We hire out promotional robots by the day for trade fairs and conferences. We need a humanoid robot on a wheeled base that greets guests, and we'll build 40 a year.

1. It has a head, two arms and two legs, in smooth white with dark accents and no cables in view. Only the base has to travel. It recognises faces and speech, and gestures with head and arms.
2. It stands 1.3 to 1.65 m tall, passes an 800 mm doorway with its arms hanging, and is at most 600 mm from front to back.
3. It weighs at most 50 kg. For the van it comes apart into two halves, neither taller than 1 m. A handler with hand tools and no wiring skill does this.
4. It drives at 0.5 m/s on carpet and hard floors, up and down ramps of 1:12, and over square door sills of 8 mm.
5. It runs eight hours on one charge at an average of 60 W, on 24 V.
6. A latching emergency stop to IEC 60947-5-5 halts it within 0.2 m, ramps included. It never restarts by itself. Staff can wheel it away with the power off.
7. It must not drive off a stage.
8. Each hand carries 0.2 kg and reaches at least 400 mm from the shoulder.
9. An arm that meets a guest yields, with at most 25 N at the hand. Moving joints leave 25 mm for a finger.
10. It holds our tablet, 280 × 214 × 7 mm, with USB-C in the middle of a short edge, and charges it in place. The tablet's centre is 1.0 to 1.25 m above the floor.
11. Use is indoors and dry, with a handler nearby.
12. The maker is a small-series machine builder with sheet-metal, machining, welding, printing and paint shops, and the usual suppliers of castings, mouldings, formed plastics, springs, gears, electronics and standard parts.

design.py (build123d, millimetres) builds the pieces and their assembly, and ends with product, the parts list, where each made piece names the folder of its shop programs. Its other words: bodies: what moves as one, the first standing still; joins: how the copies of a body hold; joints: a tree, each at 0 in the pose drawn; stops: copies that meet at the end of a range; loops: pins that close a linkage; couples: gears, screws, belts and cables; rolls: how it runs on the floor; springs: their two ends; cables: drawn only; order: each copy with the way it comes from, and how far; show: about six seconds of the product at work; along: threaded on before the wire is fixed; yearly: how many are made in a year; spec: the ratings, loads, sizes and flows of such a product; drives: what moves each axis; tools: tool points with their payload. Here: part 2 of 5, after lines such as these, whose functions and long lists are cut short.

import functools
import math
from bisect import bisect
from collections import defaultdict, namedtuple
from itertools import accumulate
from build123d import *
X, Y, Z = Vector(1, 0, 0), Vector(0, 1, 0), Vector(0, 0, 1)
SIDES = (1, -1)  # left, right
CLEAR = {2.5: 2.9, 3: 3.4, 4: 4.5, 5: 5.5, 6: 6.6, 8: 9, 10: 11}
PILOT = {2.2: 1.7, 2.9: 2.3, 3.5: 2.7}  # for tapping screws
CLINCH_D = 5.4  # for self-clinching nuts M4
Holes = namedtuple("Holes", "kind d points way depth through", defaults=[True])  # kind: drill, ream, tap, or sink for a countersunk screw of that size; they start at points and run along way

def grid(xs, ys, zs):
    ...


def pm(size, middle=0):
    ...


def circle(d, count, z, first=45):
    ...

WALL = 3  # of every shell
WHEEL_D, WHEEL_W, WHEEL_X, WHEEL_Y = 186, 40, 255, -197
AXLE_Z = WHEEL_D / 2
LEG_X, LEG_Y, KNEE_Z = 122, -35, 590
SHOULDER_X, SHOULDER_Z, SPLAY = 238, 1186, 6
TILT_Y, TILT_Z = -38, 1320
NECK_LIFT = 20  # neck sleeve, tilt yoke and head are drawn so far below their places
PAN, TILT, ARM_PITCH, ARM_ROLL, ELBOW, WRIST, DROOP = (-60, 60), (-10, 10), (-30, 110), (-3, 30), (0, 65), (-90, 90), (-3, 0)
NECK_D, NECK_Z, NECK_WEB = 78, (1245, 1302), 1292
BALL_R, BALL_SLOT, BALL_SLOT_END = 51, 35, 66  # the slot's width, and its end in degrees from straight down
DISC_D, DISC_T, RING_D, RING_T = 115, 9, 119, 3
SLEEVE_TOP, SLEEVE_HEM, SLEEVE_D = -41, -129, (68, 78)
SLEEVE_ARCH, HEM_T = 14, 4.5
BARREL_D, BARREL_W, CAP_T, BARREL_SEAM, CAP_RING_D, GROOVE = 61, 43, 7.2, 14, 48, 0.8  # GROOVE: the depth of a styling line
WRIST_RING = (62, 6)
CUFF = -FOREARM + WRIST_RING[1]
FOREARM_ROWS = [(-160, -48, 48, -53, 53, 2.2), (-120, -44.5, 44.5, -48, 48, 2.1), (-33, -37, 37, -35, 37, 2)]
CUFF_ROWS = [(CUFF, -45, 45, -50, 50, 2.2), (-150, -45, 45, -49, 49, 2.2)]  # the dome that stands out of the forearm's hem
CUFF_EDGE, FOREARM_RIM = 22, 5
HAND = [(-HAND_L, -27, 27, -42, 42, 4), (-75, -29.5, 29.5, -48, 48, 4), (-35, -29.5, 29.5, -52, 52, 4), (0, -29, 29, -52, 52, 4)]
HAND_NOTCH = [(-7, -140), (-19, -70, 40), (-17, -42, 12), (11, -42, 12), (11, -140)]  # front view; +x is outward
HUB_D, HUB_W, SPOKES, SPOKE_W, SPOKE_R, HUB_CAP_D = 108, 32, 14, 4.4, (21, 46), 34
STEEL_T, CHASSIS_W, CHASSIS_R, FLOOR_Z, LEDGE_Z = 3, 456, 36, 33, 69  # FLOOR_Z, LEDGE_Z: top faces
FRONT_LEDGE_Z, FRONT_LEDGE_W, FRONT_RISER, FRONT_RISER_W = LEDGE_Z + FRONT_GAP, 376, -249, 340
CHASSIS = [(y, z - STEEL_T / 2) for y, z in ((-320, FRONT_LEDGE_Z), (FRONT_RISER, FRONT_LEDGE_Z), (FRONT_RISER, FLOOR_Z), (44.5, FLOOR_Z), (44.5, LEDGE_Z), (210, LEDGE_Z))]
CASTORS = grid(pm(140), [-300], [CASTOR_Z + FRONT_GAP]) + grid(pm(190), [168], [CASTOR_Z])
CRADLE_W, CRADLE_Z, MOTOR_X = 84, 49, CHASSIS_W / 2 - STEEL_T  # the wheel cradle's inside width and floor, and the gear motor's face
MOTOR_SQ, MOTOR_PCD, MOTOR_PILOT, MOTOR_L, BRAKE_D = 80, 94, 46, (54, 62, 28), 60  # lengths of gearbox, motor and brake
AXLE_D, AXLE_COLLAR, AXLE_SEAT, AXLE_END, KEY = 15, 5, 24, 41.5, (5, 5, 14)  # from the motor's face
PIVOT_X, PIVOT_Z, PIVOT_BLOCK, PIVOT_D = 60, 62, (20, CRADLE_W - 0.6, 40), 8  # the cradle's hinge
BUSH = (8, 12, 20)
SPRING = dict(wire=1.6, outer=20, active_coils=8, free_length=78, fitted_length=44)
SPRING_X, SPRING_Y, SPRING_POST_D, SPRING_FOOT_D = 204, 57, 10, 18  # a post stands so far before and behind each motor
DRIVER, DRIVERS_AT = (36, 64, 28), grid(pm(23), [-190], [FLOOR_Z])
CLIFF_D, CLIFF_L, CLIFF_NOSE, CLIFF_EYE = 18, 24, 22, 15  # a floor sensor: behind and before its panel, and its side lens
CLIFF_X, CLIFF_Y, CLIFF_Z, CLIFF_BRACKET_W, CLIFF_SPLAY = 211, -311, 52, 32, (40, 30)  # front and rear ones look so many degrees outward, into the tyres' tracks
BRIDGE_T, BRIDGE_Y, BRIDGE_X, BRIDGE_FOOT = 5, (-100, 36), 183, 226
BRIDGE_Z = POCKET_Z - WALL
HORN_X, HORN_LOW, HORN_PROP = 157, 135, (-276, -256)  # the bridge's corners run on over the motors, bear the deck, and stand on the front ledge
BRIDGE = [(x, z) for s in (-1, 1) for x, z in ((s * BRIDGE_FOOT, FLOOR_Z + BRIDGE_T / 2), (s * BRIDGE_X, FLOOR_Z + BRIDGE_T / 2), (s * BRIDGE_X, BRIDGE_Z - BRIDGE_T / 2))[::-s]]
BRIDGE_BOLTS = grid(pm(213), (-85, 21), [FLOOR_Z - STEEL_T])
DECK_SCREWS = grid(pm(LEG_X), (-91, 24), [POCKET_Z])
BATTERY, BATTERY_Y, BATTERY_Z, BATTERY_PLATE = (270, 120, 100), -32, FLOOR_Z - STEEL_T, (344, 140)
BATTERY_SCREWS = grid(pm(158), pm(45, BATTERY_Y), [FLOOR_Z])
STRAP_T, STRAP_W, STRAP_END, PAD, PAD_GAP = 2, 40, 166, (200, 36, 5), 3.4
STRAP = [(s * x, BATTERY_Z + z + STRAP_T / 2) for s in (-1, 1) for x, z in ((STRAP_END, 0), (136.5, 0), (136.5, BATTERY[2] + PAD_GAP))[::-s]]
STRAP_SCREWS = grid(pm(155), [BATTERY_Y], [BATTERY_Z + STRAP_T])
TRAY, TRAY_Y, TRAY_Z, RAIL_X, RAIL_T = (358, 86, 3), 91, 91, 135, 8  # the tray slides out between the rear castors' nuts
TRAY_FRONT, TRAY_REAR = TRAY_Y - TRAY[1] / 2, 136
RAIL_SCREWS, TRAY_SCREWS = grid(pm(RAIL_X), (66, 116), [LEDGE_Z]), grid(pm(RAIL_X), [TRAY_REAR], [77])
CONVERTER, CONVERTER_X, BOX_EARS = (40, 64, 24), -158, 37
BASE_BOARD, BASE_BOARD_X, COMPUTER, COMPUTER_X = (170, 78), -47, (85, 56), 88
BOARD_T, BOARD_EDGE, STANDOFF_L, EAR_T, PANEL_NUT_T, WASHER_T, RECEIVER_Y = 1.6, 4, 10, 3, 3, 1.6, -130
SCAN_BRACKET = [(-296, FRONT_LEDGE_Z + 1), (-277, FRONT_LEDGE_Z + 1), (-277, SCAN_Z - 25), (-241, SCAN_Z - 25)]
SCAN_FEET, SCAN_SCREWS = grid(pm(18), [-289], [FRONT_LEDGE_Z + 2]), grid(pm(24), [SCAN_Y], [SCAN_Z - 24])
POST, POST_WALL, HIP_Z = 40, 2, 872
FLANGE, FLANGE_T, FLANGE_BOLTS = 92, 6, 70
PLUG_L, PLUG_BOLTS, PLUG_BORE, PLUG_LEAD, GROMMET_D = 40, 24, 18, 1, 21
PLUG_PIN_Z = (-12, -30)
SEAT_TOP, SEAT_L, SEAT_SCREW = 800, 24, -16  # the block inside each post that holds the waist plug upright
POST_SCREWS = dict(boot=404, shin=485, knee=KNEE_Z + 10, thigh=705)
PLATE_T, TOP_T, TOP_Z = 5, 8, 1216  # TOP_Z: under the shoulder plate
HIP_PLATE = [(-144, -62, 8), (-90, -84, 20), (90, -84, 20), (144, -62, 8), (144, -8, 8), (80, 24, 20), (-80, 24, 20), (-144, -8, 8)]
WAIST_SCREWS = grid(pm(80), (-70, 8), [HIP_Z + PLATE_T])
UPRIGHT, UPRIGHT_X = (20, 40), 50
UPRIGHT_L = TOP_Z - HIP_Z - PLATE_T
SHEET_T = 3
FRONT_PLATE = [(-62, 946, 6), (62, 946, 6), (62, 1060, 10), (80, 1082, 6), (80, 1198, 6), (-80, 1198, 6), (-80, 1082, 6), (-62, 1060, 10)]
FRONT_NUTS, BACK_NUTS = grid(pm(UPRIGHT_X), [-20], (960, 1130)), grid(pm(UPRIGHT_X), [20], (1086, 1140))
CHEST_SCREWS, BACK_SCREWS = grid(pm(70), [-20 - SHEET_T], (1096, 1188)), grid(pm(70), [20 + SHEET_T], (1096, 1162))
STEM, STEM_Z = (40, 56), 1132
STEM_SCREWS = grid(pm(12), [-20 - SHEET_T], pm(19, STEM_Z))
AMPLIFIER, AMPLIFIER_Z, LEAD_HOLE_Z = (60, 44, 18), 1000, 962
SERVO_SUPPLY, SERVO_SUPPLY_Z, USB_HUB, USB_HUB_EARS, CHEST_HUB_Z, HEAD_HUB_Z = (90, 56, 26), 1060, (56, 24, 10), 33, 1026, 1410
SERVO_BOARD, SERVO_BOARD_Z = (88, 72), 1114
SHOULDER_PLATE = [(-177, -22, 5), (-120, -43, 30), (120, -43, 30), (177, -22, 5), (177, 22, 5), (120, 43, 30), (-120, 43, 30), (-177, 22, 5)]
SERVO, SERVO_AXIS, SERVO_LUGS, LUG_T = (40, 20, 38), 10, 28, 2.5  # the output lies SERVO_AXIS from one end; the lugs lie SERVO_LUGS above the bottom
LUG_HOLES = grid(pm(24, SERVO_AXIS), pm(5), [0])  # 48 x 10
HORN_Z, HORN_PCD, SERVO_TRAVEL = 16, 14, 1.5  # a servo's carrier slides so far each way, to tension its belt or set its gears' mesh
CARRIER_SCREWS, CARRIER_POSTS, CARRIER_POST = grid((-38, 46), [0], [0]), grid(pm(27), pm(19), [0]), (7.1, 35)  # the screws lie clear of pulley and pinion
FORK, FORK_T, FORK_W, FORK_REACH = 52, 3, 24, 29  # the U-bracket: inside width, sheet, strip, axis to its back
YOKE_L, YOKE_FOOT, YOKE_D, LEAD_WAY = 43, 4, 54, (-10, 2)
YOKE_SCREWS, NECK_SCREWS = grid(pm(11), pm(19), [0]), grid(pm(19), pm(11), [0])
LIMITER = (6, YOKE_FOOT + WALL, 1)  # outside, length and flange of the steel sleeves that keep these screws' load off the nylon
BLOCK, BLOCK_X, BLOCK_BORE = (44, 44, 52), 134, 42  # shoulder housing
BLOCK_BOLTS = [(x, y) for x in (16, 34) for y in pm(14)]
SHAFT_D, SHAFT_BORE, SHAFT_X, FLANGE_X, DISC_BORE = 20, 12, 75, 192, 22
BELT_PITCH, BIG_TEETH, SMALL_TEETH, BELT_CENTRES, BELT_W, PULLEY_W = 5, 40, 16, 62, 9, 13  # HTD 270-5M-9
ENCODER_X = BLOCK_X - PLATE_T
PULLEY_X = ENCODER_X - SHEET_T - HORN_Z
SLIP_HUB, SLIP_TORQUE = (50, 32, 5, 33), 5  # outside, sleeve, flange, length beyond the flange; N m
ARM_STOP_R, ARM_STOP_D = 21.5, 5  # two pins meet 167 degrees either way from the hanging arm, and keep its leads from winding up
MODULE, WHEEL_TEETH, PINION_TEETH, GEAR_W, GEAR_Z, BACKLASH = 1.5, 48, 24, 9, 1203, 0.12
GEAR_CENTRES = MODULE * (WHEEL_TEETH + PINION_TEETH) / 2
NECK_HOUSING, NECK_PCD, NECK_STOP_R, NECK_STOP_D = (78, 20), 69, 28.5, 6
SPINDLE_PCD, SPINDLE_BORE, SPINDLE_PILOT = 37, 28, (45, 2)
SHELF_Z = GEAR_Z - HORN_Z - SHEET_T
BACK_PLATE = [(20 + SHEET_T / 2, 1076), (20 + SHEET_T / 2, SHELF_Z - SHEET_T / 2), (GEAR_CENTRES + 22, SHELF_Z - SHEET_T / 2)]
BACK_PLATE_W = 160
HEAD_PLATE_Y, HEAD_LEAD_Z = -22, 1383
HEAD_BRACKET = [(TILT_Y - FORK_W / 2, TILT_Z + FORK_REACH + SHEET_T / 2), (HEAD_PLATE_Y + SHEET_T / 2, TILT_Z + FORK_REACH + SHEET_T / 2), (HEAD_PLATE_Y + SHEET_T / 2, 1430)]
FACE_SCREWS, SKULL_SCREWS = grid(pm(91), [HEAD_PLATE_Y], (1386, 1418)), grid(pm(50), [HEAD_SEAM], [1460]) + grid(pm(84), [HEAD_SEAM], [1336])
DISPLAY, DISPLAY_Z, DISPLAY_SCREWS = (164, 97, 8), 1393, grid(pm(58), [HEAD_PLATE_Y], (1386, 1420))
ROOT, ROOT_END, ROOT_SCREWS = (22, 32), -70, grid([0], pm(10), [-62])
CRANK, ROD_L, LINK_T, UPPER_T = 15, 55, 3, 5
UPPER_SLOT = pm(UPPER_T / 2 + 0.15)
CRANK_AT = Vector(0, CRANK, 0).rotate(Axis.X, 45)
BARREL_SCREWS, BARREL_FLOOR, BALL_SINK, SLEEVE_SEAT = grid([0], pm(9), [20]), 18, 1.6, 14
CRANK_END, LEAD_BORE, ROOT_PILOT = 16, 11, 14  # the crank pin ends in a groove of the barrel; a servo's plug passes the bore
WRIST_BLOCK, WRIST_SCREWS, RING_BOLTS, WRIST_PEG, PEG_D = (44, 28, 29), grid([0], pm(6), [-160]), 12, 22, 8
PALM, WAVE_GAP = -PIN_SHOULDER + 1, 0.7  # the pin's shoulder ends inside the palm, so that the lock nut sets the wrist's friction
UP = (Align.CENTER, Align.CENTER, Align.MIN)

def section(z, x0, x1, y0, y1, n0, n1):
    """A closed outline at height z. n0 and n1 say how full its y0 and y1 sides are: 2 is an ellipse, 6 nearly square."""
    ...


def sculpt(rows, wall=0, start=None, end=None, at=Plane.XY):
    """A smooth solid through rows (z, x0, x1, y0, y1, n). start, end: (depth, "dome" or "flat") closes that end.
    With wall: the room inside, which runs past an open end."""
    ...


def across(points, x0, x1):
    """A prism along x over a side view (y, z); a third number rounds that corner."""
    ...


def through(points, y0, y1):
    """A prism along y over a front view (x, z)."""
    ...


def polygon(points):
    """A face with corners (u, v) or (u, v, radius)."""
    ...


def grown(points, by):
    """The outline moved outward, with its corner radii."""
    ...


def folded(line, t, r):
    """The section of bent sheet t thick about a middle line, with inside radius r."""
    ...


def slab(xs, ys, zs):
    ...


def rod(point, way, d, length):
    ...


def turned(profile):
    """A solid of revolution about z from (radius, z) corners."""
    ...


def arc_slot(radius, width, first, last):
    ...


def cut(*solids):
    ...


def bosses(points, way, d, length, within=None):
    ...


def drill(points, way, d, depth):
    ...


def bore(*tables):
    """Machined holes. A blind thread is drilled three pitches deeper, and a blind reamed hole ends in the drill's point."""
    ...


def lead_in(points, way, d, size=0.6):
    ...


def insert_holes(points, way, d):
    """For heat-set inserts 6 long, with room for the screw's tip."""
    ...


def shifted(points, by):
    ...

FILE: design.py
def make_sleeve():
    top, hem = (d / 2 for d in SLEEVE_D)
    cone = lambda wall, low: Solid.make_cone(hem - low, top - wall, SLEEVE_TOP - SLEEVE_HEM + 1, Plane.XY.offset(SLEEVE_HEM - 1))
    z, arch = ROOT_SCREWS[0].Z, (hem ** 2 + SLEEVE_ARCH ** 2) / (2 * SLEEVE_ARCH)
    with BuildPart() as sleeve:
        add(cone(0, 0))
        cut(cone(2, HEM_T))
        cut(rod((0, -50, SLEEVE_HEM + SLEEVE_ARCH - arch), Y, 2 * arch, 100))
        fillet([e for e in sleeve.edges() if e.bounding_box().max.Z < SLEEVE_HEM + SLEEVE_ARCH + 1], 1.8)
        add([s & cone(1, 1) for s in (slab(pm(ROOT[0] / 2 + 3), pm(50), (ROOT_END, z + 6)), slab((-50, 0), pm(15), (ROOT_END, z + 6)))])
        cut(slab(pm(ROOT[0] / 2 + 0.2), pm(ROOT[1] / 2 + 0.2), (ROOT_END, SLEEVE_TOP)))
        Sphere(BALL_R + 1.4, rotation=(90, 0, 0), mode=Mode.SUBTRACT)
        drill([(0, 0, 0)], -X.rotate(Axis.Y, SPLAY + ARM_ROLL[0]), 2 * BALL_R + 2, 60)
        drill(ROOT_SCREWS, -X, 3.2, 50)
        drill(shifted(ROOT_SCREWS, -X * SLEEVE_SEAT), -X, 6.4, 50)
    return sleeve.part


BARREL_HOLES = [Holes("ream", BUSH[1] - 0.08, [-X * BARREL_FLOOR], X, 2 * BARREL_FLOOR)]


def make_elbow_barrel():
    r, half = BARREL_D / 2, BARREL_W / 2
    with BuildPart() as barrel:
        Cylinder(r, BARREL_W, rotation=(0, 90, 0))
        chamfer(barrel.edges().filter_by(GeomType.CIRCLE), 0.8)
        cut(*[turned([(r - GROOVE, x), (r + GROOVE, x - 2 * GROOVE), (r + GROOVE, x + 2 * GROOVE)]).rotate(Axis.Y, 90) for x in pm(BARREL_SEAM)])
        Box(BARREL_W - 1.6, 42, 36, align=UP)
        for s in SIDES:
            xs = sorted((s * BARREL_FLOOR, s * half))
            drill([(s * BARREL_FLOOR, 0, 0)], X * s, BARREL_D - 7, 5)
            cut(slab(xs, (-2, 20 + 1), (0, 40)))
            lead_in([(s * BARREL_FLOOR, 0, 0)], -X * s, BARREL_HOLES[0].d)
        bore(*BARREL_HOLES)
        extrude(Plane.YZ.offset(BARREL_FLOOR) * arc_slot(CRANK, 6, 46 - ELBOW[1], 50), amount=BARREL_FLOOR - CRANK_END + 0.8, dir=-X, mode=Mode.SUBTRACT)
        drill([Vector(-half, 0, 18).rotate(Axis.X, a) for a in (90, 135, 180, 225)], X, 11, BARREL_W)
        cut(slab(UPPER_SLOT, pm(15.3), (13, 40)))
        drill(BARREL_SCREWS, X, PILOT[2.9], 12)
        drill(BARREL_SCREWS, -X, 3.2, half)
        drill(shifted(BARREL_SCREWS, -X * 6.5), -X, 6.4, half)
    return barrel.part


def make_elbow_cap():
    r, line = BARREL_D / 2, CAP_RING_D / 2
    with BuildPart() as cap:
        add(turned([(0, 0), (r - 0.8, 0), (r, 0.8), (r, CAP_T - 1, 3), (line + GROOVE, CAP_T), (line, CAP_T - GROOVE), (line - GROOVE, CAP_T), (0, CAP_T)]))
        Cylinder(21.3, LINK_T, align=UP, mode=Mode.SUBTRACT)
        cut(slab((0, r), pm(11.3), (0, LINK_T)))
        Cylinder(4.5, LINK_T + 2.7, align=UP, mode=Mode.SUBTRACT)
        drill([(-CRANK_AT.Z, CRANK_AT.Y, 0)], Z, 10, LINK_T + 1.6)
    return cap.part


def make_forearm():
    cuff, (top, x0, x1, y0, y1, n) = (CUFF_EDGE, "flat"), FOREARM_ROWS[-1]
    with BuildPart() as forearm:
        add([sculpt(FOREARM_ROWS), sculpt(CUFF_ROWS, start=cuff)])
        cut(sculpt(CUFF_ROWS + FOREARM_ROWS[1:], WALL, start=cuff) & slab(pm(60), pm(60), (CUFF, top - FOREARM_RIM)))
        cut(Solid.extrude(Face(section(top - 2 * FOREARM_RIM, x0 + FOREARM_RIM, x1 - FOREARM_RIM, y0 + FOREARM_RIM, y1 - FOREARM_RIM, n, n)), Z * 3 * FOREARM_RIM))
        fillet(forearm.faces().sort_by(Axis.Z)[-1].edges(), 2.2)  # a round bead, kind to a finger
        add(slab(pm(60), pm(1.5), (-70, -45)) & sculpt(FOREARM_ROWS, WALL / 2))
        cut(slab(pm(WRIST_BLOCK[0] / 2 + LINK_T + 0.3), pm(2), (-75, -40)))
        drill([(0, 0, CUFF)], Z, PIVOT_D + 0.5, WALL)
        drill(grid(pm(RING_BOLTS), [0], [CUFF]), Z, 3.2, WALL)
    return forearm.part


def make_wrist_ring():
    d, t = WRIST_RING
    with BuildPart() as ring:
        Cylinder(d / 2, t, align=UP)
        chamfer(ring.edges().filter_by(GeomType.CIRCLE), 0.6)
        drill([(0, 0, 0)], Z, PIVOT_D + 0.5, t)
        drill(grid(pm(RING_BOLTS), [0], [0]), Z, 3.2, t)
        drill(grid(pm(RING_BOLTS), [0], [0]), Z, 6.4, 3)
        extrude(arc_slot(WRIST_PEG, PEG_D + 0.4, 90 + WRIST[0] + 0.5, 90 + WRIST[1] - 0.5), amount=4.5, dir=Z, mode=Mode.SUBTRACT)
    return ring.part


def make_hand():
    ends = dict(start=(17, "flat"), end=(12, "flat"))
    with BuildPart() as hand:
        add(sculpt(HAND, **ends))
        cut(through(HAND_NOTCH, -70, 70))
        cut(sculpt(HAND, WALL, **ends).cut(through(grown(HAND_NOTCH, WALL), -70, 70), slab(pm(40), pm(60), (-130, -90)), rod((0, 0, 0), -Z, 27, 60)))
        drill(grid([-3], pm(29), [-30]), -Z, 8, 20)  # lets the powder out
        bosses([(0, WRIST_PEG, 0)], Z, PEG_D, 4)
        drill([(0, 0, 0)], -Z, PIVOT_D + 0.3, PALM)
        lead_in([(0, 0, 0)], -Z, PIVOT_D + 0.3)
        drill([(0, 0, -PALM)], -Z, 20, 40)
    return hand.part


# ---------------------------------------------------------------- base frame

SPRING_POSTS = grid([SPRING_X], pm(SPRING_Y), [FLOOR_Z])  # y from the axle
BLOCK_SCREWS = grid([0], pm(28), [0])  # in the pivot block
DRIVER_SCREWS = [p + Y * y for p in DRIVERS_AT for y in pm(BOX_EARS)]
CLIFF_BRACKET = [(CLIFF_Y + 1, CLIFF_Z + 15), (CLIFF_Y + 1, FLOOR_Z + 1), (CLIFF_Y + 22, FLOOR_Z + 1)]
CLIFF_FEET = grid(pm(11.5), [CLIFF_Y + 16], [FLOOR_Z])
CLIFF_SCREWS = [p + X * x for x in pm(CLIFF_X) for p in CLIFF_FEET]
CHASSIS_HOLES = [Holes("drill", CLINCH_D, BATTERY_SCREWS, -Z, STEEL_T), Holes("tap", 3, DRIVER_SCREWS + CLIFF_SCREWS, -Z, STEEL_T)]


def both_sides(half):
    return half + [(-x, *rest) for x, *rest in half[::-1]]


def make_chassis():
    """A floor between two raised ledges for the castors. Two wings of the floor run on past the front ledge, for springs and floor sensors."""
    (front, _), (rear, _), side, riser, ledge = CHASSIS[0], CHASSIS[-1], CHASSIS_W / 2, FRONT_RISER_W / 2, FRONT_LEDGE_W / 2
    notch, step, wing = FRONT_RISER + 8, FRONT_RISER - 6, CLIFF_X - CLIFF_BRACKET_W / 2 - 2
    with BuildPart() as chassis:
        add(across(folded(CHASSIS, STEEL_T, STEEL_T), -side, side))
        extrude(polygon(both_sides([(ledge - 20, front, 10), (ledge, front + 36, 10), (ledge, step, 3), (riser, step), (riser, notch), (side, notch), (side, rear, CHASSIS_R)])),
                amount=FRONT_LEDGE_Z + 1, mode=Mode.INTERSECT)
        outline = [(riser + 4, notch), (riser + 4, step, 3), (wing, step - 20, 10), (wing, CLIFF_Y, 3), (side, CLIFF_Y, 3), (side, notch)]
        for s in SIDES:
            extrude(Plane.XY.offset(FLOOR_Z) * polygon([(s * x, *rest) for x, *rest in outline]), amount=STEEL_T, dir=-Z)
        drill(CASTORS, Z, 10.5, STEEL_T)
        drill([Vector(s * p.X, WHEEL_Y + p.Y, FLOOR_Z) for s in SIDES for p in shifted(BLOCK_SCREWS, X * PIVOT_X) + SPRING_POSTS], -Z, CLEAR[5], STEEL_T)
        drill(BRIDGE_BOLTS, Z, CLEAR[6], STEEL_T)
        with BuildSketch(Plane.XY.offset(FLOOR_Z)):  # air for the motors
            with Locations([(s * x, WHEEL_Y) for s in SIDES for x in (95, 113, 131, 149, 167)]):
                SlotOverall(60, 8, rotation=90)
            with Locations((0, BATTERY_Y)):  # the battery comes in from below, and this window's edge locates it
                RectangleRounded(BATTERY[0] + 3, BATTERY[1] + 2, 2)
                RectangleRounded(2 * STRAP_END + 3, STRAP_W + 3, 2)
        extrude(amount=-STEEL_T, mode=Mode.SUBTRACT)
        drill(RAIL_SCREWS + SCAN_FEET, -Z, CLEAR[4], 2 * STEEL_T)
        bore(*CHASSIS_HOLES)
    return chassis.part


def make_sensor_bracket():
    with BuildPart() as bracket:
        add(across(folded(CLIFF_BRACKET, 2, 2), *pm(CLIFF_BRACKET_W / 2)))
        drill([(0, CLIFF_Y, CLIFF_Z)], Y, CLIFF_D + 0.2, 2)
        drill(CLIFF_FEET, Z, CLEAR[3], 2)
    return bracket.part


FLANGE_HOLES = grid(pm(FLANGE_BOLTS / 2), pm(FLANGE_BOLTS / 2), [FLANGE_T])
BRIDGE_HOLES = [Holes("tap", 4, shifted(DECK_SCREWS, -Z * WALL), -Z, BRIDGE_T), Holes("tap", 6, shifted(BRIDGE_BOLTS, Z * STEEL_T), Z, BRIDGE_T)]


def make_leg_bridge():
    legs = grid(pm(LEG_X), [LEG_Y], [BRIDGE_Z])
    (front, rear), (tip, heel) = BRIDGE_Y, HORN_PROP
    with BuildPart() as bridge:
        add(through(folded(BRIDGE, BRIDGE_T, BRIDGE_T), tip, rear))
        cut(across([(tip - 1, 0), (tip - 1, FRONT_LEDGE_Z), (heel, FRONT_LEDGE_Z), (heel, HORN_LOW, 10), (front, HORN_LOW, 20), (front, 0)], *pm(BRIDGE_FOOT + 1)))
        extrude(Plane.XY.offset(BRIDGE_Z) * polygon(both_sides([(HORN_X, tip - 1), (HORN_X, front, 15)])), amount=BRIDGE_T, dir=-Z, mode=Mode.SUBTRACT)
        with BuildSketch(Plane.YZ):
            with Locations(((front + rear) / 2, AXLE_Z)):
                RectangleRounded(rear - front - 44, 64, 15)
        extrude(amount=BRIDGE_FOOT, both=True, mode=Mode.SUBTRACT)
        drill(legs, -Z, 30, BRIDGE_T)
        drill([leg + p for leg in legs for p in FLANGE_HOLES], -Z, CLEAR[8], FLANGE_T + BRIDGE_T)
        bore(*BRIDGE_HOLES)
    return bridge.part


def make_battery_plate():
    with BuildPart() as plate:
        with BuildSketch(Plane((0, BATTERY_Y, BATTERY_Z))):
            RectangleRounded(*BATTERY_PLATE, 10)
        extrude(amount=-STEEL_T)
        drill(BATTERY_SCREWS + STRAP_SCREWS, -Z, CLEAR[4], 2 * STEEL_T)
    return plate.part


STRAP_HOLES = [Holes("drill", CLINCH_D, STRAP_SCREWS, -Z, STRAP_T)]


def make_battery_strap():
    with BuildPart() as strap:
        add(through(folded(STRAP, STRAP_T, STRAP_T), *pm(STRAP_W / 2, BATTERY_Y)))
        bore(*STRAP_HOLES)
    return strap.part


def board_holes(size, at=Vector()):
    """At the corners, and half-way along a long board."""
    return grid([*pm(size[0] / 2 - BOARD_EDGE, at.X), *[at.X] * (size[0] > 150)], pm(size[1] / 2 - BOARD_EDGE, at.Y), [at.Z])


CONVERTER_SCREWS = grid([CONVERTER_X], pm(BOX_EARS, TRAY_Y), [TRAY_Z])
BASE_BOARD_POSTS = board_holes(BASE_BOARD, Vector(BASE_BOARD_X, TRAY_Y, TRAY_Z - TRAY[2]))
COMPUTER_HOLES = grid((-39, 19), pm(24.5), [0])  # 58 x 49
COMPUTER_POSTS = shifted(COMPUTER_HOLES, Vector(COMPUTER_X, TRAY_Y, TRAY_Z - TRAY[2]))
TRAY_HOLES = [Holes("tap", 3, CONVERTER_SCREWS, -Z, TRAY[2]), Holes("drill", 4.2, BASE_BOARD_POSTS + COMPUTER_POSTS, Z, TRAY[2]),
              Holes("drill", CLEAR[4], TRAY_SCREWS, Y, TRAY[2])]
TRAY_LINE = [(TRAY_FRONT, TRAY_Z - TRAY[2] / 2), (TRAY_REAR + TRAY[2] / 2, TRAY_Z - TRAY[2] / 2), (TRAY_REAR + TRAY[2] / 2, LEDGE_Z + 1)]


def make_electronics_tray():
    with BuildPart() as tray:
        add(across(folded(TRAY_LINE, TRAY[2], TRAY[2]), *pm(TRAY[0] / 2)))
        bore(*TRAY_HOLES)
    return tray.part


RAIL_HOLES = [Holes("tap", 4, [Vector(0, p.Y, p.Z) for p in points[:len(points) // 2]], way, 8.5, False) for points, way in ((RAIL_SCREWS, Z), (TRAY_SCREWS, -Y))]


def make_tray_rail():
    """The tray's front edge slides in under its hook."""
    front, top = TRAY_FRONT - 0.5, TRAY_Z + 0.3
    with BuildPart() as rail:
        add(across([(front - 6, LEDGE_Z), (TRAY_REAR, LEDGE_Z), (TRAY_REAR, TRAY_Z - TRAY[2], 4), (front, TRAY_Z - TRAY[2]), (front, top), (front + 4, top),
                    (front + 6, top + 1), (front + 6, top + 5), (front - 6, top + 5, 3)], *pm(RAIL_T / 2)))
        bore(*RAIL_HOLES)
    return rail.part


SCAN_HOLES = [Holes("drill", CLINCH_D, SCAN_FEET, -Z, 2)]


def make_scanner_bracket():
    with BuildPart() as bracket:
        add(across(folded(SCAN_BRACKET, 2, 2), *pm(30)))
        drill(SCAN_SCREWS, -Z, CLEAR[3], 2)
        bore(*SCAN_HOLES)
    return bracket.part


# ---------------------------------------------------------------- wheel drives

CRADLE_SIDE, CRADLE_SPAN, CRADLE_EAR = CRADLE_W / 2 + STEEL_T, (PIVOT_X + 14, 184), 10  # CRADLE_SPAN: where its sides are bent up
CRADLE_HOLES = [Holes("ream", PIVOT_D, [Vector(PIVOT_X, -CRADLE_SIDE, PIVOT_Z)], Y, 2 * CRADLE_SIDE)]


def make_wheel_cradle():
    """A tray under the gear motor, with its end bent up for the motor's face. Its sides run on as the hinge's ears, and two tabs bear the springs."""
    (first, last), middle, flat, (low, high) = CRADLE_SPAN, CRADLE_Z - STEEL_T / 2, CRADLE_W / 2 - STEEL_T, pm(CRADLE_EAR, PIVOT_Z)
    sides = [(s * (CRADLE_W + STEEL_T) / 2, z) for s in (-1, 1) for z in (high, middle)[::-s]]
    end = [(SPRING_X, middle), (MOTOR_X + STEEL_T / 2, middle), (MOTOR_X + STEEL_T / 2, AXLE_Z + CRADLE_W / 2)]
    with BuildPart() as cradle:
        add(across(folded(sides, STEEL_T, STEEL_T), PIVOT_X - CRADLE_EAR - 2, last))
        add(through([(PIVOT_X - CRADLE_EAR - 2, low, 9), (first, low), (first, 0), (last, 0), (last, high, 9), (PIVOT_X - CRADLE_EAR - 2, high, 9)], *pm(CRADLE_W)), mode=Mode.INTERSECT)
        add(through(folded(end, STEEL_T, STEEL_T), *pm(CRADLE_W / 2)))
        with BuildSketch(Plane.XY.offset(CRADLE_Z)):
            with Locations((SPRING_X, 0)):
                Rectangle(SPRING_X - last, 2 * flat, align=(Align.MAX, Align.CENTER))
                RectangleRounded(26, 2 * SPRING_Y + 26, 8)
            with Locations([(p.X - 0.5, p.Y) for p in SPRING_POSTS]):
                SlotOverall(SPRING_POST_D + 3, SPRING_POST_D + 1.5, mode=Mode.SUBTRACT)
        extrude(amount=-STEEL_T)
        with BuildSketch(Plane(((first + last) / 2, 0, CRADLE_Z))):  # air for the motor
            RectangleRounded(80, 44, 12)
        extrude(amount=-STEEL_T, mode=Mode.SUBTRACT)
        drill([(MOTOR_X, 0, AXLE_Z)], X, MOTOR_PILOT + 0.3, STEEL_T)
        drill([(MOTOR_X, p.X, AXLE_Z + p.Y) for p in circle(MOTOR_PCD, 4, 0)], X, CLEAR[5], STEEL_T)
        bore(*CRADLE_HOLES)
    return cradle.part


PIVOT_H = PIVOT_Z - FLOOR_Z
PIVOT_HOLES = [Holes("ream", BUSH[1] - 0.02, [Vector(0, -PIVOT_BLOCK[1] / 2, PIVOT_H)], Y, PIVOT_BLOCK[1]), Holes("tap", 5, BLOCK_SCREWS, Z, 12, False)]


def make_pivot_block():
    with BuildPart() as block:
        Box(*PIVOT_BLOCK, align=UP)
        bore(*PIVOT_HOLES)
    return block.part


def revolved(profile, *holes):
    with BuildPart() as piece:
        with BuildSketch(Plane.XZ):
            add(polygon(profile))
        revolve(axis=Axis.Z)
        bore(*holes)
    return piece.part


def end_tap(d, z, way, depth):
    return Holes("tap", d, [Vector(0, 0, z)], way, depth, False)


PIN_R = PIVOT_D / 2 - 0.02
CLIP_AT, CLIP_GROOVE = CRADLE_SIDE + 0.15, (6, 0.75)  # for DIN 6799 6
PIVOT_PIN = [(r, s * z) for s in SIDES for r, z in [(0, CLIP_AT + 3.5), (PIN_R - 0.5, CLIP_AT + 3.5), (PIN_R, CLIP_AT + 3), (PIN_R, CLIP_AT + CLIP_GROOVE[1]),
                                                    (CLIP_GROOVE[0] / 2, CLIP_AT + CLIP_GROOVE[1]), (CLIP_GROOVE[0] / 2, CLIP_AT), (PIN_R, CLIP_AT)][::s]]
SAG = math.radians(-DROOP[0])
SPRING_FOOT = round(PIVOT_H - (SPRING_X + SPRING_FOOT_D / 2 - PIVOT_X) * math.tan(SAG) - (PIVOT_Z - CRADLE_Z + STEEL_T) / math.cos(SAG), 1)  # the hanging cradle rests on it
POST_TOP = CRADLE_Z - FLOOR_Z + SPRING["fitted_length"]
SPRING_POST = [(0, 0), (SPRING_FOOT_D / 2, 0), (SPRING_FOOT_D / 2, SPRING_FOOT), (SPRING_POST_D / 2, SPRING_FOOT), (SPRING_POST_D / 2, POST_TOP - 0.5), (SPRING_POST_D / 2 - 0.5, POST_TOP), (0, POST_TOP)]
SPRING_POST_HOLES = [end_tap(5, 0, Z, 11), end_tap(5, POST_TOP, -Z, 10)]
CAP_END = -SPRING["fitted_length"]  # the cap's sleeve guides the spring, and is the cradle's upper stop
SPRING_CAP = [(CLEAR[5] / 2, 4), (11, 4), (11.5, 3.5), (11.5, 0), (8, 0), (8, CAP_END + 0.4), (7.6, CAP_END), (5.1, CAP_END), (5.1, 0), (CLEAR[5] / 2, 0)]


def make_pivot_pin():
    return revolved(PIVOT_PIN)


def make_spring_post():
    return revolved(SPRING_POST, *SPRING_POST_HOLES)


def make_spring_cap():
    return revolved(SPRING_CAP)


def make_cradle_spring():
    return ring(SPRING["outer"] - 2 * SPRING["wire"], SPRING["outer"], SPRING["fitted_length"])


B6804, B6810, B696 = (20, 32, 7), (50, 65, 7), (6, 15, 5)


def seat(bearing, z, way):
    """A bearing seat's corners, 0.02 tight, from its mouth at z inward; the shoulder bears on the outer ring only."""
    r, floor = bearing[1] / 2 - 0.01, z + way * bearing[2]
    return [(r + 0.5, z), (r, z + way * 0.5), (r, floor), (r - 2, floor)]


AXLE_R, KEY_AT, KEY_DEPTH = AXLE_D / 2, AXLE_SEAT + 8.5, 3  # DIN 6885 A 5 x 5
WHEEL_SPACER = [(AXLE_R + 0.05, AXLE_COLLAR), (10.5, AXLE_COLLAR), (11, AXLE_COLLAR + 0.5), (11, AXLE_SEAT - 0.5), (10.5, AXLE_SEAT), (AXLE_R + 0.05, AXLE_SEAT)]


def make_wheel_spacer():
    return revolved(WHEEL_SPACER)


HUB_WEB = (AXLE_SEAT + MOTOR_X - WHEEL_X, AXLE_END + 0.5 + MOTOR_X - WHEEL_X)
HUB = [(AXLE_R, HUB_WEB[0] + 0.5), (AXLE_R + 0.5, HUB_WEB[0]), (HUB_D / 2 - 5, HUB_WEB[0]), (HUB_D / 2 - 5, -HUB_W / 2), (HUB_D / 2 - 1, -HUB_W / 2), (HUB_D / 2, 1 - HUB_W / 2),
       (HUB_D / 2, HUB_W / 2 - 0.5), (HUB_D / 2 - 0.5, HUB_W / 2), (HUB_D / 2 - 3, HUB_W / 2), (HUB_D / 2 - 6, HUB_WEB[1]), (AXLE_R, HUB_WEB[1])]
KEYWAY_TO = AXLE_R + 2.3
HUB_CAP = [(CLEAR[6] / 2, 0), (HUB_CAP_D / 2, 0), (HUB_CAP_D / 2, 2), (HUB_CAP_D / 2 - 6, 5), (6.72, 5), (CLEAR[6] / 2, 5 - 6.72 + CLEAR[6] / 2)]


def spoke_window():
    """Between two spokes, about +x."""
    half, (inner, outer) = math.pi / SPOKES, SPOKE_R
    tip = SPOKE_W / 2 / math.sin(half)
    wide = (outer - tip) * math.tan(half)
    return polygon([(tip, 0, (inner - tip) / (1 / math.sin(half) - 1)), (outer, -wide, 3), (outer, wide, 3)])


def make_wheel_hub():
    with BuildPart() as hub:
        add(revolved(HUB))
        with BuildSketch(Plane.XY.offset(HUB_WEB[0])):
            with PolarLocations(0, SPOKES):
                add(spoke_window())
            Rectangle(KEYWAY_TO, KEY[0], align=(Align.MIN, Align.CENTER))
        extrude(amount=HUB_WEB[1] - HUB_WEB[0], mode=Mode.SUBTRACT)
    return hub.part

def make_hub_cap():
    return revolved(HUB_CAP)


# ---------------------------------------------------------------- leg posts and torso frame

POST_L, PLUG = HIP_Z - BRIDGE_Z, POST - 2 * POST_WALL - 0.3
POST_HOLES = [Holes("drill", PILOT[3.5], grid([0], [POST / 2], [z - BRIDGE_Z for z in POST_SCREWS.values()]), -Y, POST_WALL),
              Holes("drill", CLEAR[5], grid([0], [POST / 2], [POST_L + z for z in PLUG_PIN_Z]), -Y, POST_WALL),
              *(Holes("sink", 3, [Vector(0, s * POST / 2, SEAT_TOP + SEAT_SCREW - BRIDGE_Z)], -Y * s, POST_WALL) for s in SIDES)]
SOCKET_SCREWS = grid(pm(PLUG_BOLTS / 2), pm(PLUG_BOLTS / 2), [0])
PLUG_HOLES = [Holes("drill", PLUG_BORE, [Vector()], -Z, PLUG_L), Holes("tap", 5, SOCKET_SCREWS, -Z, 13, False),
              Holes("tap", 5, grid([0], [PLUG / 2], PLUG_PIN_Z), -Y, (PLUG - PLUG_BORE) / 2 + 1),
              Holes("tap", 3, shifted(SOCKET_SCREWS, -Z * PLUG_L), Z, 6, False)]


def make_leg_post():
    with BuildPart() as post:
        with BuildSketch():
            RectangleRounded(POST, POST, POST_WALL)
            Rectangle(POST - 2 * POST_WALL, POST - 2 * POST_WALL, mode=Mode.SUBTRACT)
        extrude(amount=POST_L)
        bore(*POST_HOLES)
    return post.part


def make_post_flange():
    with BuildPart() as flange:
        with BuildSketch():
            RectangleRounded(FLANGE, FLANGE, 8)
            RectangleRounded(POST + 0.3, POST + 0.3, POST_WALL, mode=Mode.SUBTRACT)
        extrude(amount=FLANGE_T)
        drill(FLANGE_HOLES, -Z, CLEAR[8], FLANGE_T)
    return flange.part


def make_post_plug():
    with BuildPart() as plug:
        with BuildSketch():
            RectangleRounded(PLUG, PLUG, 2)
        extrude(amount=-PLUG_L)
        chamfer(plug.edges().group_by(Axis.Z)[0], PLUG_LEAD)
        bore(*PLUG_HOLES)
    return plug.part


def make_connector_seat():
    """z = 0 bears the waist plug's flange. Its screws lie flush, so that the leg's shells slide over them."""
    with BuildPart() as block:
        with BuildSketch():
            RectangleRounded(PLUG, PLUG, 2)
            Circle(PLUG_BORE / 2, mode=Mode.SUBTRACT)
        extrude(amount=-SEAT_L)
        chamfer(block.faces().sort_by(Axis.Z)[0].outer_wire().edges(), PLUG_LEAD)
        drill(SOCKET_SCREWS, -Z, PILOT[2.9], 9)
        for s in SIDES:
            insert_holes([Vector(0, s * PLUG / 2, SEAT_SCREW)], -Y * s, 3)
    return block.part


UPRIGHT_SCREWS = grid(pm(UPRIGHT_X), pm(10), [0])
HIP_SCREWS = [p + Vector(x, LEG_Y, PLATE_T) for x in pm(LEG_X) for p in PLUG_HOLES[1].points]


def make_hip_plate():
    with BuildPart() as plate:
        extrude(polygon(HIP_PLATE), amount=PLATE_T)
        drill(UPRIGHT_SCREWS, Z, CLEAR[5], PLATE_T)
        drill(HIP_SCREWS, -Z, CLEAR[5], PLATE_T)
        drill(grid(pm(LEG_X), [LEG_Y], [0]), Z, GROMMET_D, PLATE_T)
        drill([(p.X, p.Y, 0) for p in WAIST_SCREWS], Z, CLEAR[4], PLATE_T)
    return plate.part


def upright_section():
    """Slot-6 profile 20 x 40: its outline, and its middle hollow."""
    slot = [(-3.1, 0), (-3.1, 1.8), (-5.5, 1.8), (-5.5, 3.3), (-2.7, 6.1), (2.7, 6.1), (5.5, 3.3), (5.5, 1.8), (3.1, 1.8), (3.1, 0)]
    w, d = UPRIGHT[0] / 2, UPRIGHT[1] / 2
    half = [(1 - w, -d), *[(u, v - d) for u, v in slot], (w - 1, -d), (w, 1 - d), *[(w - v, y + u) for y in pm(10) for u, v in slot], (w, d - 1)]
    middle = [(-2.7, -6), (2.7, -6), (8, -1.5), (8, 1.5), (2.7, 6), (-2.7, 6), (-8, 1.5), (-8, -1.5)]
    return half + [(-x, -y) for x, y in half], middle


UPRIGHT_HOLES = [Holes("tap", 5, grid([0], pm(10), [z]), way, 14, False) for z, way in ((0, Z), (UPRIGHT_L, -Z))]


def make_upright():
    outline, middle = upright_section()
    with BuildPart() as upright:
        extrude(polygon(outline) - polygon(middle), amount=UPRIGHT_L, dir=Z)
        bore(*UPRIGHT_HOLES)
    return upright.part


AMPLIFIER_SCREWS = grid(pm(AMPLIFIER[0] / 2 + 5), [-20 - SHEET_T], [AMPLIFIER_Z])
SUPPLY_SCREWS = grid(pm(SERVO_SUPPLY[0] / 2 + 5), [-20 - SHEET_T], [SERVO_SUPPLY_Z])
CHEST_HUB_SCREWS = grid(pm(USB_HUB_EARS), [-20 - SHEET_T], [CHEST_HUB_Z])
FRONT_PLATE_HOLES = [Holes("tap", 3, AMPLIFIER_SCREWS + SUPPLY_SCREWS + CHEST_HUB_SCREWS, Y, SHEET_T)]


def make_front_plate():
    y = -UPRIGHT[1] / 2
    with BuildPart() as plate:
        add(through(FRONT_PLATE, y - SHEET_T, y))
        drill(FRONT_NUTS, -Y, CLEAR[4], SHEET_T)
        drill(CHEST_SCREWS + STEM_SCREWS, Y, CLEAR[4], SHEET_T)
        drill([(0, y, STEM_Z)], -Y, 18, SHEET_T)
        drill([(0, y, LEAD_HOLE_Z)], -Y, 20, SHEET_T)
        drill([(0, y, 1175)], -Y, 30, SHEET_T)
        bore(*FRONT_PLATE_HOLES)
    return plate.part


def servo_window(plane, depth, grow=(0, 0)):
    cut(Solid.extrude(plane * Pos(SERVO_AXIS, 0) * Face.make_rect(SERVO[0] + 0.6 + 2 * grow[0], SERVO[1] + 0.6 + 2 * grow[1]), -plane.z_dir * depth))


UNDER_CARRIER = (7, SERVO_TRAVEL + 0.5)  # room for the sliding servo and the tips of its screws
CARRIER_HOLES = [Holes("tap", 3, LUG_HOLES, -Z, SHEET_T), Holes("drill", CARRIER_POST[0], CARRIER_POSTS, -Z, SHEET_T)]


def make_servo_carrier():
    """About the servo's output; z = 0 bears its lugs."""
    first, last = (p.X for p in CARRIER_SCREWS)
    half = [(first - 7, 10, 4), (-34, 26, 5), (34, 26, 5), (last + 7, 10, 4)]
    with BuildPart() as carrier:
        with BuildSketch():
            add(polygon(half + [(x, -y, r) for x, y, r in half[::-1]]))
            with Locations(CARRIER_SCREWS):
                SlotCenterToCenter(2 * SERVO_TRAVEL, CLEAR[4], rotation=90, mode=Mode.SUBTRACT)
        extrude(amount=-SHEET_T)
        servo_window(Plane.XY, SHEET_T)
        bore(*CARRIER_HOLES)
    return carrier.part


BEARING_PLATE_HOLES = [Holes("ream", B696[1] - 0.01, [Vector()], Z, PLATE_T)]


def make_bearing_plate():
    """It bears the outer end of the small pulley, and centres itself on that before its screws are tightened."""
    with BuildPart() as plate:
        with BuildSketch():
            RectangleRounded(2 * CARRIER_POSTS[-1].X + 12, 2 * CARRIER_POSTS[-1].Y + 12, 6)
        extrude(amount=PLATE_T)
        drill(CARRIER_POSTS, Z, CLEAR[4], PLATE_T)
        bore(*BEARING_PLATE_HOLES)
    return plate.part


PAN_SERVO, SHELF = Plane((0, GEAR_CENTRES, GEAR_Z - HORN_Z)), Plane((0, GEAR_CENTRES, SHELF_Z))
SHELF_NUTS = shifted(CARRIER_SCREWS, SHELF.origin - Z * SHEET_T)
SERVO_BOARD_AT = Plane((0, UPRIGHT[1] / 2, SERVO_BOARD_Z), x_dir=-X, z_dir=Y)
SERVO_BOARD_POSTS = [SERVO_BOARD_AT.from_local_coords(p) for p in board_holes(SERVO_BOARD)]
BACK_PLATE_HOLES = [Holes("drill", 4.2, SERVO_BOARD_POSTS, Y, SHEET_T), Holes("drill", CLINCH_D, BACK_SCREWS, -Y, SHEET_T), Holes("drill", CLINCH_D, SHELF_NUTS, Z, SHEET_T)]


def make_back_plate():
    w, low, high, shelf = BACK_PLATE_W / 2, BACK_PLATE[0][1], SHELF_Z, 56
    with BuildPart() as plate:
        add(across(folded(BACK_PLATE, SHEET_T, SHEET_T), -w, w))
        add(through([(-w, low, 6), (w, low, 6), (w, high - 13, 6), (shelf, high - 13, 3), (shelf, high), (-shelf, high), (-shelf, high - 13, 3), (-w, high - 13, 6)], 0, 100), mode=Mode.INTERSECT)
        drill(BACK_NUTS, Y, CLEAR[4], SHEET_T)
        with BuildSketch(Plane((0, UPRIGHT[1] / 2, 1161), x_dir=X, z_dir=Y)):
            SlotOverall(56, 16)
        extrude(amount=SHEET_T, mode=Mode.SUBTRACT)
        servo_window(SHELF, SHEET_T, UNDER_CARRIER)
        bore(*BACK_PLATE_HOLES)
    return plate.part


HOUSING_BOLTS = [Vector(s * (BLOCK_X + x), y, TOP_T) for s in SIDES for x, y in BLOCK_BOLTS]
SHOULDER_PLATE_HOLES = [Holes("ream", NECK_STOP_D - 0.03, [Vector(0, -NECK_STOP_R, TOP_T)], -Z, TOP_T), Holes("drill", CLEAR[4], circle(NECK_PCD, 4, TOP_T), -Z, TOP_T),
                        Holes("drill", CLEAR[5], HOUSING_BOLTS + shifted(UPRIGHT_SCREWS, Z * TOP_T), -Z, TOP_T)]


def make_shoulder_plate():
    with BuildPart() as plate:
        extrude(polygon(SHOULDER_PLATE), amount=TOP_T)
        drill([(0, 0, 0)], Z, SPINDLE_PILOT[0] + 2, TOP_T)
        with BuildSketch():  # windows for the pulleys
            with Locations([(x, 0) for x in pm(PULLEY_X - PULLEY_W / 2)]):
                RectangleRounded(PULLEY_W + 6, 38, 4)
        extrude(amount=TOP_T, mode=Mode.SUBTRACT)
        bore(*SHOULDER_PLATE_HOLES)
    return plate.part


# ---------------------------------------------------------------- shoulder

BLOCK_TOP = TOP_Z - SHOULDER_Z
PLATE_SCREWS = grid([0], pm(16), pm(16))
ARM_STOP = Holes("ream", ARM_STOP_D - 0.02, [Vector(BLOCK[0], 0, ARM_STOP_R)], -X, 7, False)
SHOULDER_HOUSING_HOLES = [Holes("tap", 4, PLATE_SCREWS, X, 9, False), Holes("tap", 5, [Vector(x, y, BLOCK_TOP) for x, y in BLOCK_BOLTS], -Z, 9.5, False), ARM_STOP]


SHOULDER_SEAT = seat((*B6804[:2], BLOCK_BORE), 0, 1)  # one bore for both bearings and their spacer; the servo plate closes it
SPACER_L = BLOCK_BORE - 2 * B6804[2]
BEARING_SPACER = [(14, 0), (15.6, 0), (15.95, 0.35), (15.95, SPACER_L - 0.35), (15.6, SPACER_L), (14, SPACER_L)]


def make_bearing_spacer():
    return revolved(BEARING_SPACER)


def make_shoulder_housing():
    length, width, height = BLOCK
    with BuildPart() as housing:
        add(slab((0, length), pm(width / 2), (BLOCK_TOP - height, BLOCK_TOP)))
        cut(turned([(0, 0), *SHOULDER_SEAT, (SHOULDER_SEAT[-1][0], length), (0, length)]).rotate(Axis.Y, 90))
        bore(*SHOULDER_HOUSING_HOLES)
    return housing.part


SHAFT_R, COLLAR_X = SHAFT_D / 2 - 0.005, BLOCK_X + BLOCK_BORE
DOG, LOW_KEY, LOW_KEY_X, LOW_KEY_DEPTH = (3.5, 2.5), (6, 4, 20), 102, 2.5  # DIN 6885-3 A 6 x 4
DOG_X, ROTOR_SCREW_X, FLAT_R, FLAT_L = PULLEY_X - SLIP_HUB[3] + 4, ENCODER_X - 11, SHAFT_D / 2 - 1, 5  # flats for the set screws of slip hub and encoder
SHOULDER_SHAFT = [(SHAFT_BORE / 2, SHAFT_X), (SHAFT_R - 0.8, SHAFT_X), (SHAFT_R, SHAFT_X + 0.8), (SHAFT_R, COLLAR_X), (11.7, COLLAR_X), (11.7, FLANGE_X - 8), (YOKE_D / 2, FLANGE_X - 8),
                  (YOKE_D / 2, FLANGE_X - 0.5), (YOKE_D / 2 - 0.5, FLANGE_X), (SHAFT_BORE / 2, FLANGE_X)]
SHOULDER_SHAFT_HOLES = [Holes("tap", 4, shifted(YOKE_SCREWS, Z * FLANGE_X), -Z, 8),
                        Holes("ream", ARM_STOP_D - 0.02, [Vector(0, -ARM_STOP_R, FLANGE_X)], -Z, 8)]


def make_shoulder_shaft():
    with BuildPart() as shaft:
        add(revolved(SHOULDER_SHAFT, *SHOULDER_SHAFT_HOLES))
        with BuildSketch(Plane((SHAFT_D / 2, 0, LOW_KEY_X), x_dir=Z, z_dir=X)):
            SlotOverall(LOW_KEY[2], LOW_KEY[0])
        extrude(amount=-LOW_KEY_DEPTH, mode=Mode.SUBTRACT)
        cut(*[slab((FLAT_R, SHAFT_D), pm(SHAFT_D), pm(FLAT_L / 2, x)) for x in (DOG_X, ROTOR_SCREW_X)])
    return shaft.part


ENCODER_EARS = 24
PITCH_SERVO = Plane((0, -BELT_CENTRES, PLATE_T / 2))
SERVO_PLATE_HOLES = [Holes("tap", 3, grid(pm(ENCODER_EARS), [0], [PLATE_T / 2]), -Z, PLATE_T), Holes("tap", 4, shifted(CARRIER_SCREWS, PITCH_SERVO.origin), -Z, PLATE_T)]


def make_servo_plate():
    low, (first, last) = -BELT_CENTRES - 21, (p.X for p in CARRIER_SCREWS)
    with BuildPart() as plate:
        extrude(polygon([(-30, 23, 6), (-30, -20, 10), (first - 7, low + 32, 10), (first - 7, low, 8), (last + 7, low, 8), (last + 7, low + 32, 10), (30, -20, 10), (30, 23, 6)]), amount=PLATE_T / 2, both=True)
        drill([(0, 0, -PLATE_T)], Z, 28, 2 * PLATE_T)
        drill([(p.Y, p.Z, -PLATE_T) for p in PLATE_SCREWS], Z, CLEAR[4], 2 * PLATE_T)
        servo_window(PITCH_SERVO, PLATE_T, UNDER_CARRIER)
        bore(*SERVO_PLATE_HOLES)
    return plate.part


def make_shoulder_ring():
    """It turns with the disc, 1 clear of the chest."""
    return ring(YOKE_D + 0.5, RING_D, RING_T)


# ---------------------------------------------------------------- servo joint of neck tilt and shoulder roll (z is its axis)

YOKE_SERVO = Plane.XY.offset(FORK / 2 - HORN_Z)
IDLER_Z, IDLER_SEAT = 1 - FORK / 2, B696[1] - 0.08


def yoke_seats(axis):
    """The servo's window and screw holes, and the idler bearing's seat."""
    lugs, idler = Plane(axis * Location(YOKE_SERVO)), Plane(axis * Pos(0, 0, IDLER_Z))
    servo_window(lugs, 8)
    drill([lugs.from_local_coords(p) for p in LUG_HOLES], -lugs.z_dir, PILOT[2.9], 8)
    drill([idler.origin], idler.z_dir, IDLER_SEAT, B696[2])
    lead_in([idler.origin], idler.z_dir, IDLER_SEAT)
    drill([idler.origin], idler.z_dir, B696[1] - 3, 6)


def make_servo_yoke():
    """A box round the roll servo, open toward -x. The foot lies toward +x, and +y is down."""
    foot, lugs, half = YOKE_L - YOKE_FOOT, YOKE_SERVO.origin.Z, 14.3
    with BuildPart() as yoke:
        add(rod((foot, 0, 0), X, YOKE_D, YOKE_FOOT))
        extrude(Plane.XY.offset(lugs) * polygon([(-19, -half, 5), (foot, -half), (foot, half), (-19, half, 5)]), amount=IDLER_Z - lugs)
        cut(slab((-20, foot), pm(SERVO[1] / 2 + 0.3), (IDLER_Z + 6, lugs - 8)))
        yoke_seats(Location())
        drill([(foot, p.Y, p.X) for p in YOKE_SCREWS], X, LIMITER[0] - 0.08, YOKE_FOOT)
        low, high = LEAD_WAY  # the leads come in through the foot, and the elbow's plug passes the servo's end on its way down
        cut(Solid.extrude(Plane.YZ.offset(foot) * polygon([(-8, low, 4), (half, low, 4), (half, high + 4, 4), (-8, high + 4, 4)]), X * YOKE_FOOT))
        cut(slab((foot - LEAD_BORE, foot), (0, half), LEAD_WAY))
    return yoke.part


TILT_AXIS = Location(Plane((0, TILT_Y, TILT_Z), x_dir=Y, z_dir=X))


def make_tilt_yoke():
    """It carries the tilt servo lying, ahead of the spindle."""
    foot, lugs, front, low, high = NECK_WEB + YOKE_FOOT, YOKE_SERVO.origin.Z, TILT_Y - 19, *pm(14, TILT_Z)
    with BuildPart() as yoke:
        add(rod((0, 0, NECK_WEB), Z, YOKE_D, YOKE_FOOT))
        drill([(-5, 2, NECK_WEB)], Z, 16, YOKE_FOOT)
        add(across([(-25, foot), (20, foot), (TILT_Y + 40, high, 5), (front, high, 5), (front, low - 2, 5), (-33, low - 2)], lugs - 8, lugs))
        add(across([(-24, foot), (-16, foot), (-16, low + 3), (TILT_Y - 13, low + 3), (TILT_Y - 13, low - 2), (-24, low - 2)], IDLER_Z, lugs))
        add(across([(-16, low), (-16, high - 1, 10), (TILT_Y - 13, high - 1, 12), (TILT_Y - 13, low)], IDLER_Z, IDLER_Z + 6))
        yoke_seats(TILT_AXIS)
        drill(shifted(NECK_SCREWS, Z * NECK_WEB), Z, LIMITER[0] - 0.08, YOKE_FOOT)
    return yoke.part


FORK_LINE = [(x, s * (FORK + FORK_T) / 2) for s in (1, -1) for x in (-FORK_W / 2, FORK_REACH - FORK_T / 2)[::s]]
FORK_SCREWS = grid([FORK_REACH - FORK_T], [0], pm(11))
FORK_HOLES = [Holes("ream", B696[0], [Vector(0, 0, -FORK / 2 - FORK_T)], Z, FORK_T), Holes("tap", 3, circle(HORN_PCD, 4, -FORK / 2 - FORK_T), Z, FORK_T),
              Holes("drill", 3.2, circle(HORN_PCD, 4, FORK / 2 + FORK_T), -Z, FORK_T), Holes("drill", CLEAR[4], shifted(FORK_SCREWS, X * FORK_T), -X, FORK_T)]


def make_u_bracket():
    """The back lies toward +x."""
    with BuildPart() as fork:
        add(through(folded(FORK_LINE, FORK_T, FORK_T), *pm(FORK_W / 2)))
        extrude(polygon([(-FORK_W / 2, -FORK_W / 2, 11), (40, -FORK_W / 2), (40, FORK_W / 2), (-FORK_W / 2, FORK_W / 2, 11)]), amount=FORK, both=True, mode=Mode.INTERSECT)
        drill([(FORK_REACH, 0, 0)], -X, ROOT_PILOT, FORK_T)
        bore(*FORK_HOLES)
    return fork.part


IDLER_PIN = [(0, FORK_T), (9.6, FORK_T), (10, FORK_T - 0.4), (10, 0), (2.99, 0), (2.99, -8.5), (2.5, -9), (0, -9)]  # it slides in, and draws out by its flange
IDLER_PIN_HOLES = [Holes("drill", 3.2, circle(HORN_PCD, 4, FORK_T), -Z, FORK_T)]


def make_idler_pin():
    return revolved(IDLER_PIN, *IDLER_PIN_HOLES)


# ---------------------------------------------------------------- neck (z is the height above the floor)

NECK_FOOT = TOP_Z + TOP_T
NECK_TOP = NECK_FOOT + NECK_HOUSING[1]
NECK_BEARING_Z = NECK_TOP - B6810[2]
NECK_SEAT = seat(B6810, NECK_TOP, -1)
NECK_RING = [(NECK_HOUSING[0] / 2, NECK_FOOT), (NECK_HOUSING[0] / 2, NECK_TOP - 1), (NECK_HOUSING[0] / 2 - 1, NECK_TOP), *NECK_SEAT, (NECK_SEAT[-1][0], NECK_FOOT)]
NECK_RING_HOLES = [Holes("tap", 4, circle(NECK_PCD, 4, NECK_FOOT), Z, 9.2, False)]
SPINDLE_R, NECK_FIT = SPINDLE_PILOT[0] / 2 - 0.02, B6810[0] / 2 + 0.01
SPINDLE_Z = (GEAR_Z + GEAR_W - SPINDLE_PILOT[1], NECK_WEB - WALL + NECK_LIFT)
SPINDLE = [(SPINDLE_BORE / 2, SPINDLE_Z[0]), (SPINDLE_R - 0.5, SPINDLE_Z[0]), (SPINDLE_R, SPINDLE_Z[0] + 0.5), (SPINDLE_R, NECK_BEARING_Z - 3.5),
           (NECK_FIT, NECK_BEARING_Z - 0.5), (NECK_FIT, NECK_TOP),
           (YOKE_D / 2, NECK_TOP), (YOKE_D / 2, SPINDLE_Z[1] - 0.5), (YOKE_D / 2 - 0.5, SPINDLE_Z[1]), (SPINDLE_BORE / 2, SPINDLE_Z[1])]
SPINDLE_HOLES = [Holes("tap", 4, circle(SPINDLE_PCD, 4, SPINDLE_Z[0]), Z, 11, False), Holes("tap", 4, shifted(NECK_SCREWS, Z * SPINDLE_Z[1]), -Z, 11, False)]


def make_neck_housing():
    return revolved(NECK_RING, *NECK_RING_HOLES)


def make_neck_spindle():
    return revolved(SPINDLE, *SPINDLE_HOLES)


def spur(teeth):
    """Involute teeth, 20 degrees, with one tooth on +x."""
    pitch = MODULE * teeth / 2
    base, root, tip = pitch * math.cos(math.radians(20)), pitch - 1.25 * MODULE, pitch + MODULE
    involute = lambda r: math.tan(a := math.acos(min(base / r, 1))) - a
    half = lambda r: math.degrees((math.pi * MODULE / 2 - BACKLASH) / 2 / pitch + involute(pitch) - involute(r))
    edges = []
    for k in range(teeth):
        at = lambda r, s, k=k: Vector(r, 0).rotate(Axis.Z, 360 * k / teeth + s * half(r))
        edges += [Edge.make_three_point_arc(at(root, -1), at(pitch, -1), at(tip, -1)), Edge.make_line(at(tip, -1), at(tip, 1)),
                  Edge.make_three_point_arc(at(tip, 1), at(pitch, 1), at(root, 1)), Edge.make_line(at(root, 1), at(root, -1, k + 1))]
    return Face(Wire(edges))


def gear_blank(teeth, bore_d, recess=None):
    tip = MODULE * (teeth + 2) / 2
    top = [(recess[0] / 2, GEAR_W), (recess[0] / 2, GEAR_W - recess[1]), (bore_d / 2, GEAR_W - recess[1])] if recess else [(bore_d / 2, GEAR_W)]
    return [(bore_d / 2, 0), (tip, 0), (tip, GEAR_W), *top]


PINION_BORE, STOP_DEPTH = 6, 4
PAN_WHEEL_HOLES = [Holes("drill", CLEAR[4], circle(SPINDLE_PCD, 4, GEAR_W), -Z, GEAR_W)]
PAN_STOP = (NECK_STOP_R, NECK_STOP_D + 0.8, -94 + PAN[0], -86 + PAN[1])
PINION_HOLES = [Holes("drill", 3.2, circle(HORN_PCD, 4, GEAR_W), -Z, GEAR_W)]


def make_pan_wheel():
    with BuildPart() as wheel:
        extrude(spur(WHEEL_TEETH), amount=GEAR_W, dir=Z)
        drill([(0, 0, 0)], Z, SPINDLE_BORE, GEAR_W)
        drill([(0, 0, GEAR_W)], -Z, *SPINDLE_PILOT)
        extrude(Plane.XY.offset(GEAR_W) * arc_slot(*PAN_STOP), amount=STOP_DEPTH, dir=-Z, mode=Mode.SUBTRACT)
        bore(*PAN_WHEEL_HOLES)
    return wheel.part


def make_pan_pinion():
    with BuildPart() as pinion:
        extrude(spur(PINION_TEETH), amount=GEAR_W, dir=Z)
        drill([(0, 0, 0)], Z, PINION_BORE, GEAR_W)
        bore(*PINION_HOLES)
    return pinion.part


HEAD_HUB_SCREWS = grid(pm(USB_HUB_EARS), [HEAD_PLATE_Y + SHEET_T], [HEAD_HUB_Z])
HEAD_NUTS = [Vector(p.Z, TILT_Y, TILT_Z + FORK_REACH + SHEET_T) for p in FORK_SCREWS]
HEAD_BRACKET_HOLES = [Holes("drill", CLINCH_D, HEAD_NUTS, -Z, SHEET_T), Holes("tap", 3, HEAD_HUB_SCREWS, -Y, SHEET_T)]


def make_head_bracket():
    low, high = TILT_Z + FORK_REACH, HEAD_BRACKET[-1][1]
    with BuildPart() as bracket:
        add(across(folded(HEAD_BRACKET, SHEET_T, SHEET_T), *pm(97)))
        add(through([(-26, low), (26, low), (26, low + 20, 4), (97, low + 30, 5), (97, high, 10), (-97, high, 10), (-97, low + 30, 5), (-26, low + 20, 4)], -60, 30), mode=Mode.INTERSECT)
        drill(FACE_SCREWS + DISPLAY_SCREWS, Y, CLEAR[3], SHEET_T)
        drill([(0, HEAD_PLATE_Y, HEAD_LEAD_Z)], Y, GROMMET_D, SHEET_T)
        bore(*HEAD_BRACKET_HOLES)
    return bracket.part


# ---------------------------------------------------------------- arm (origin on the joint above)

ROOT_INSERTS = [Vector(0, p.Z, -FORK_REACH) for p in FORK_SCREWS]
LINK_TOP = ROOT_END + 26
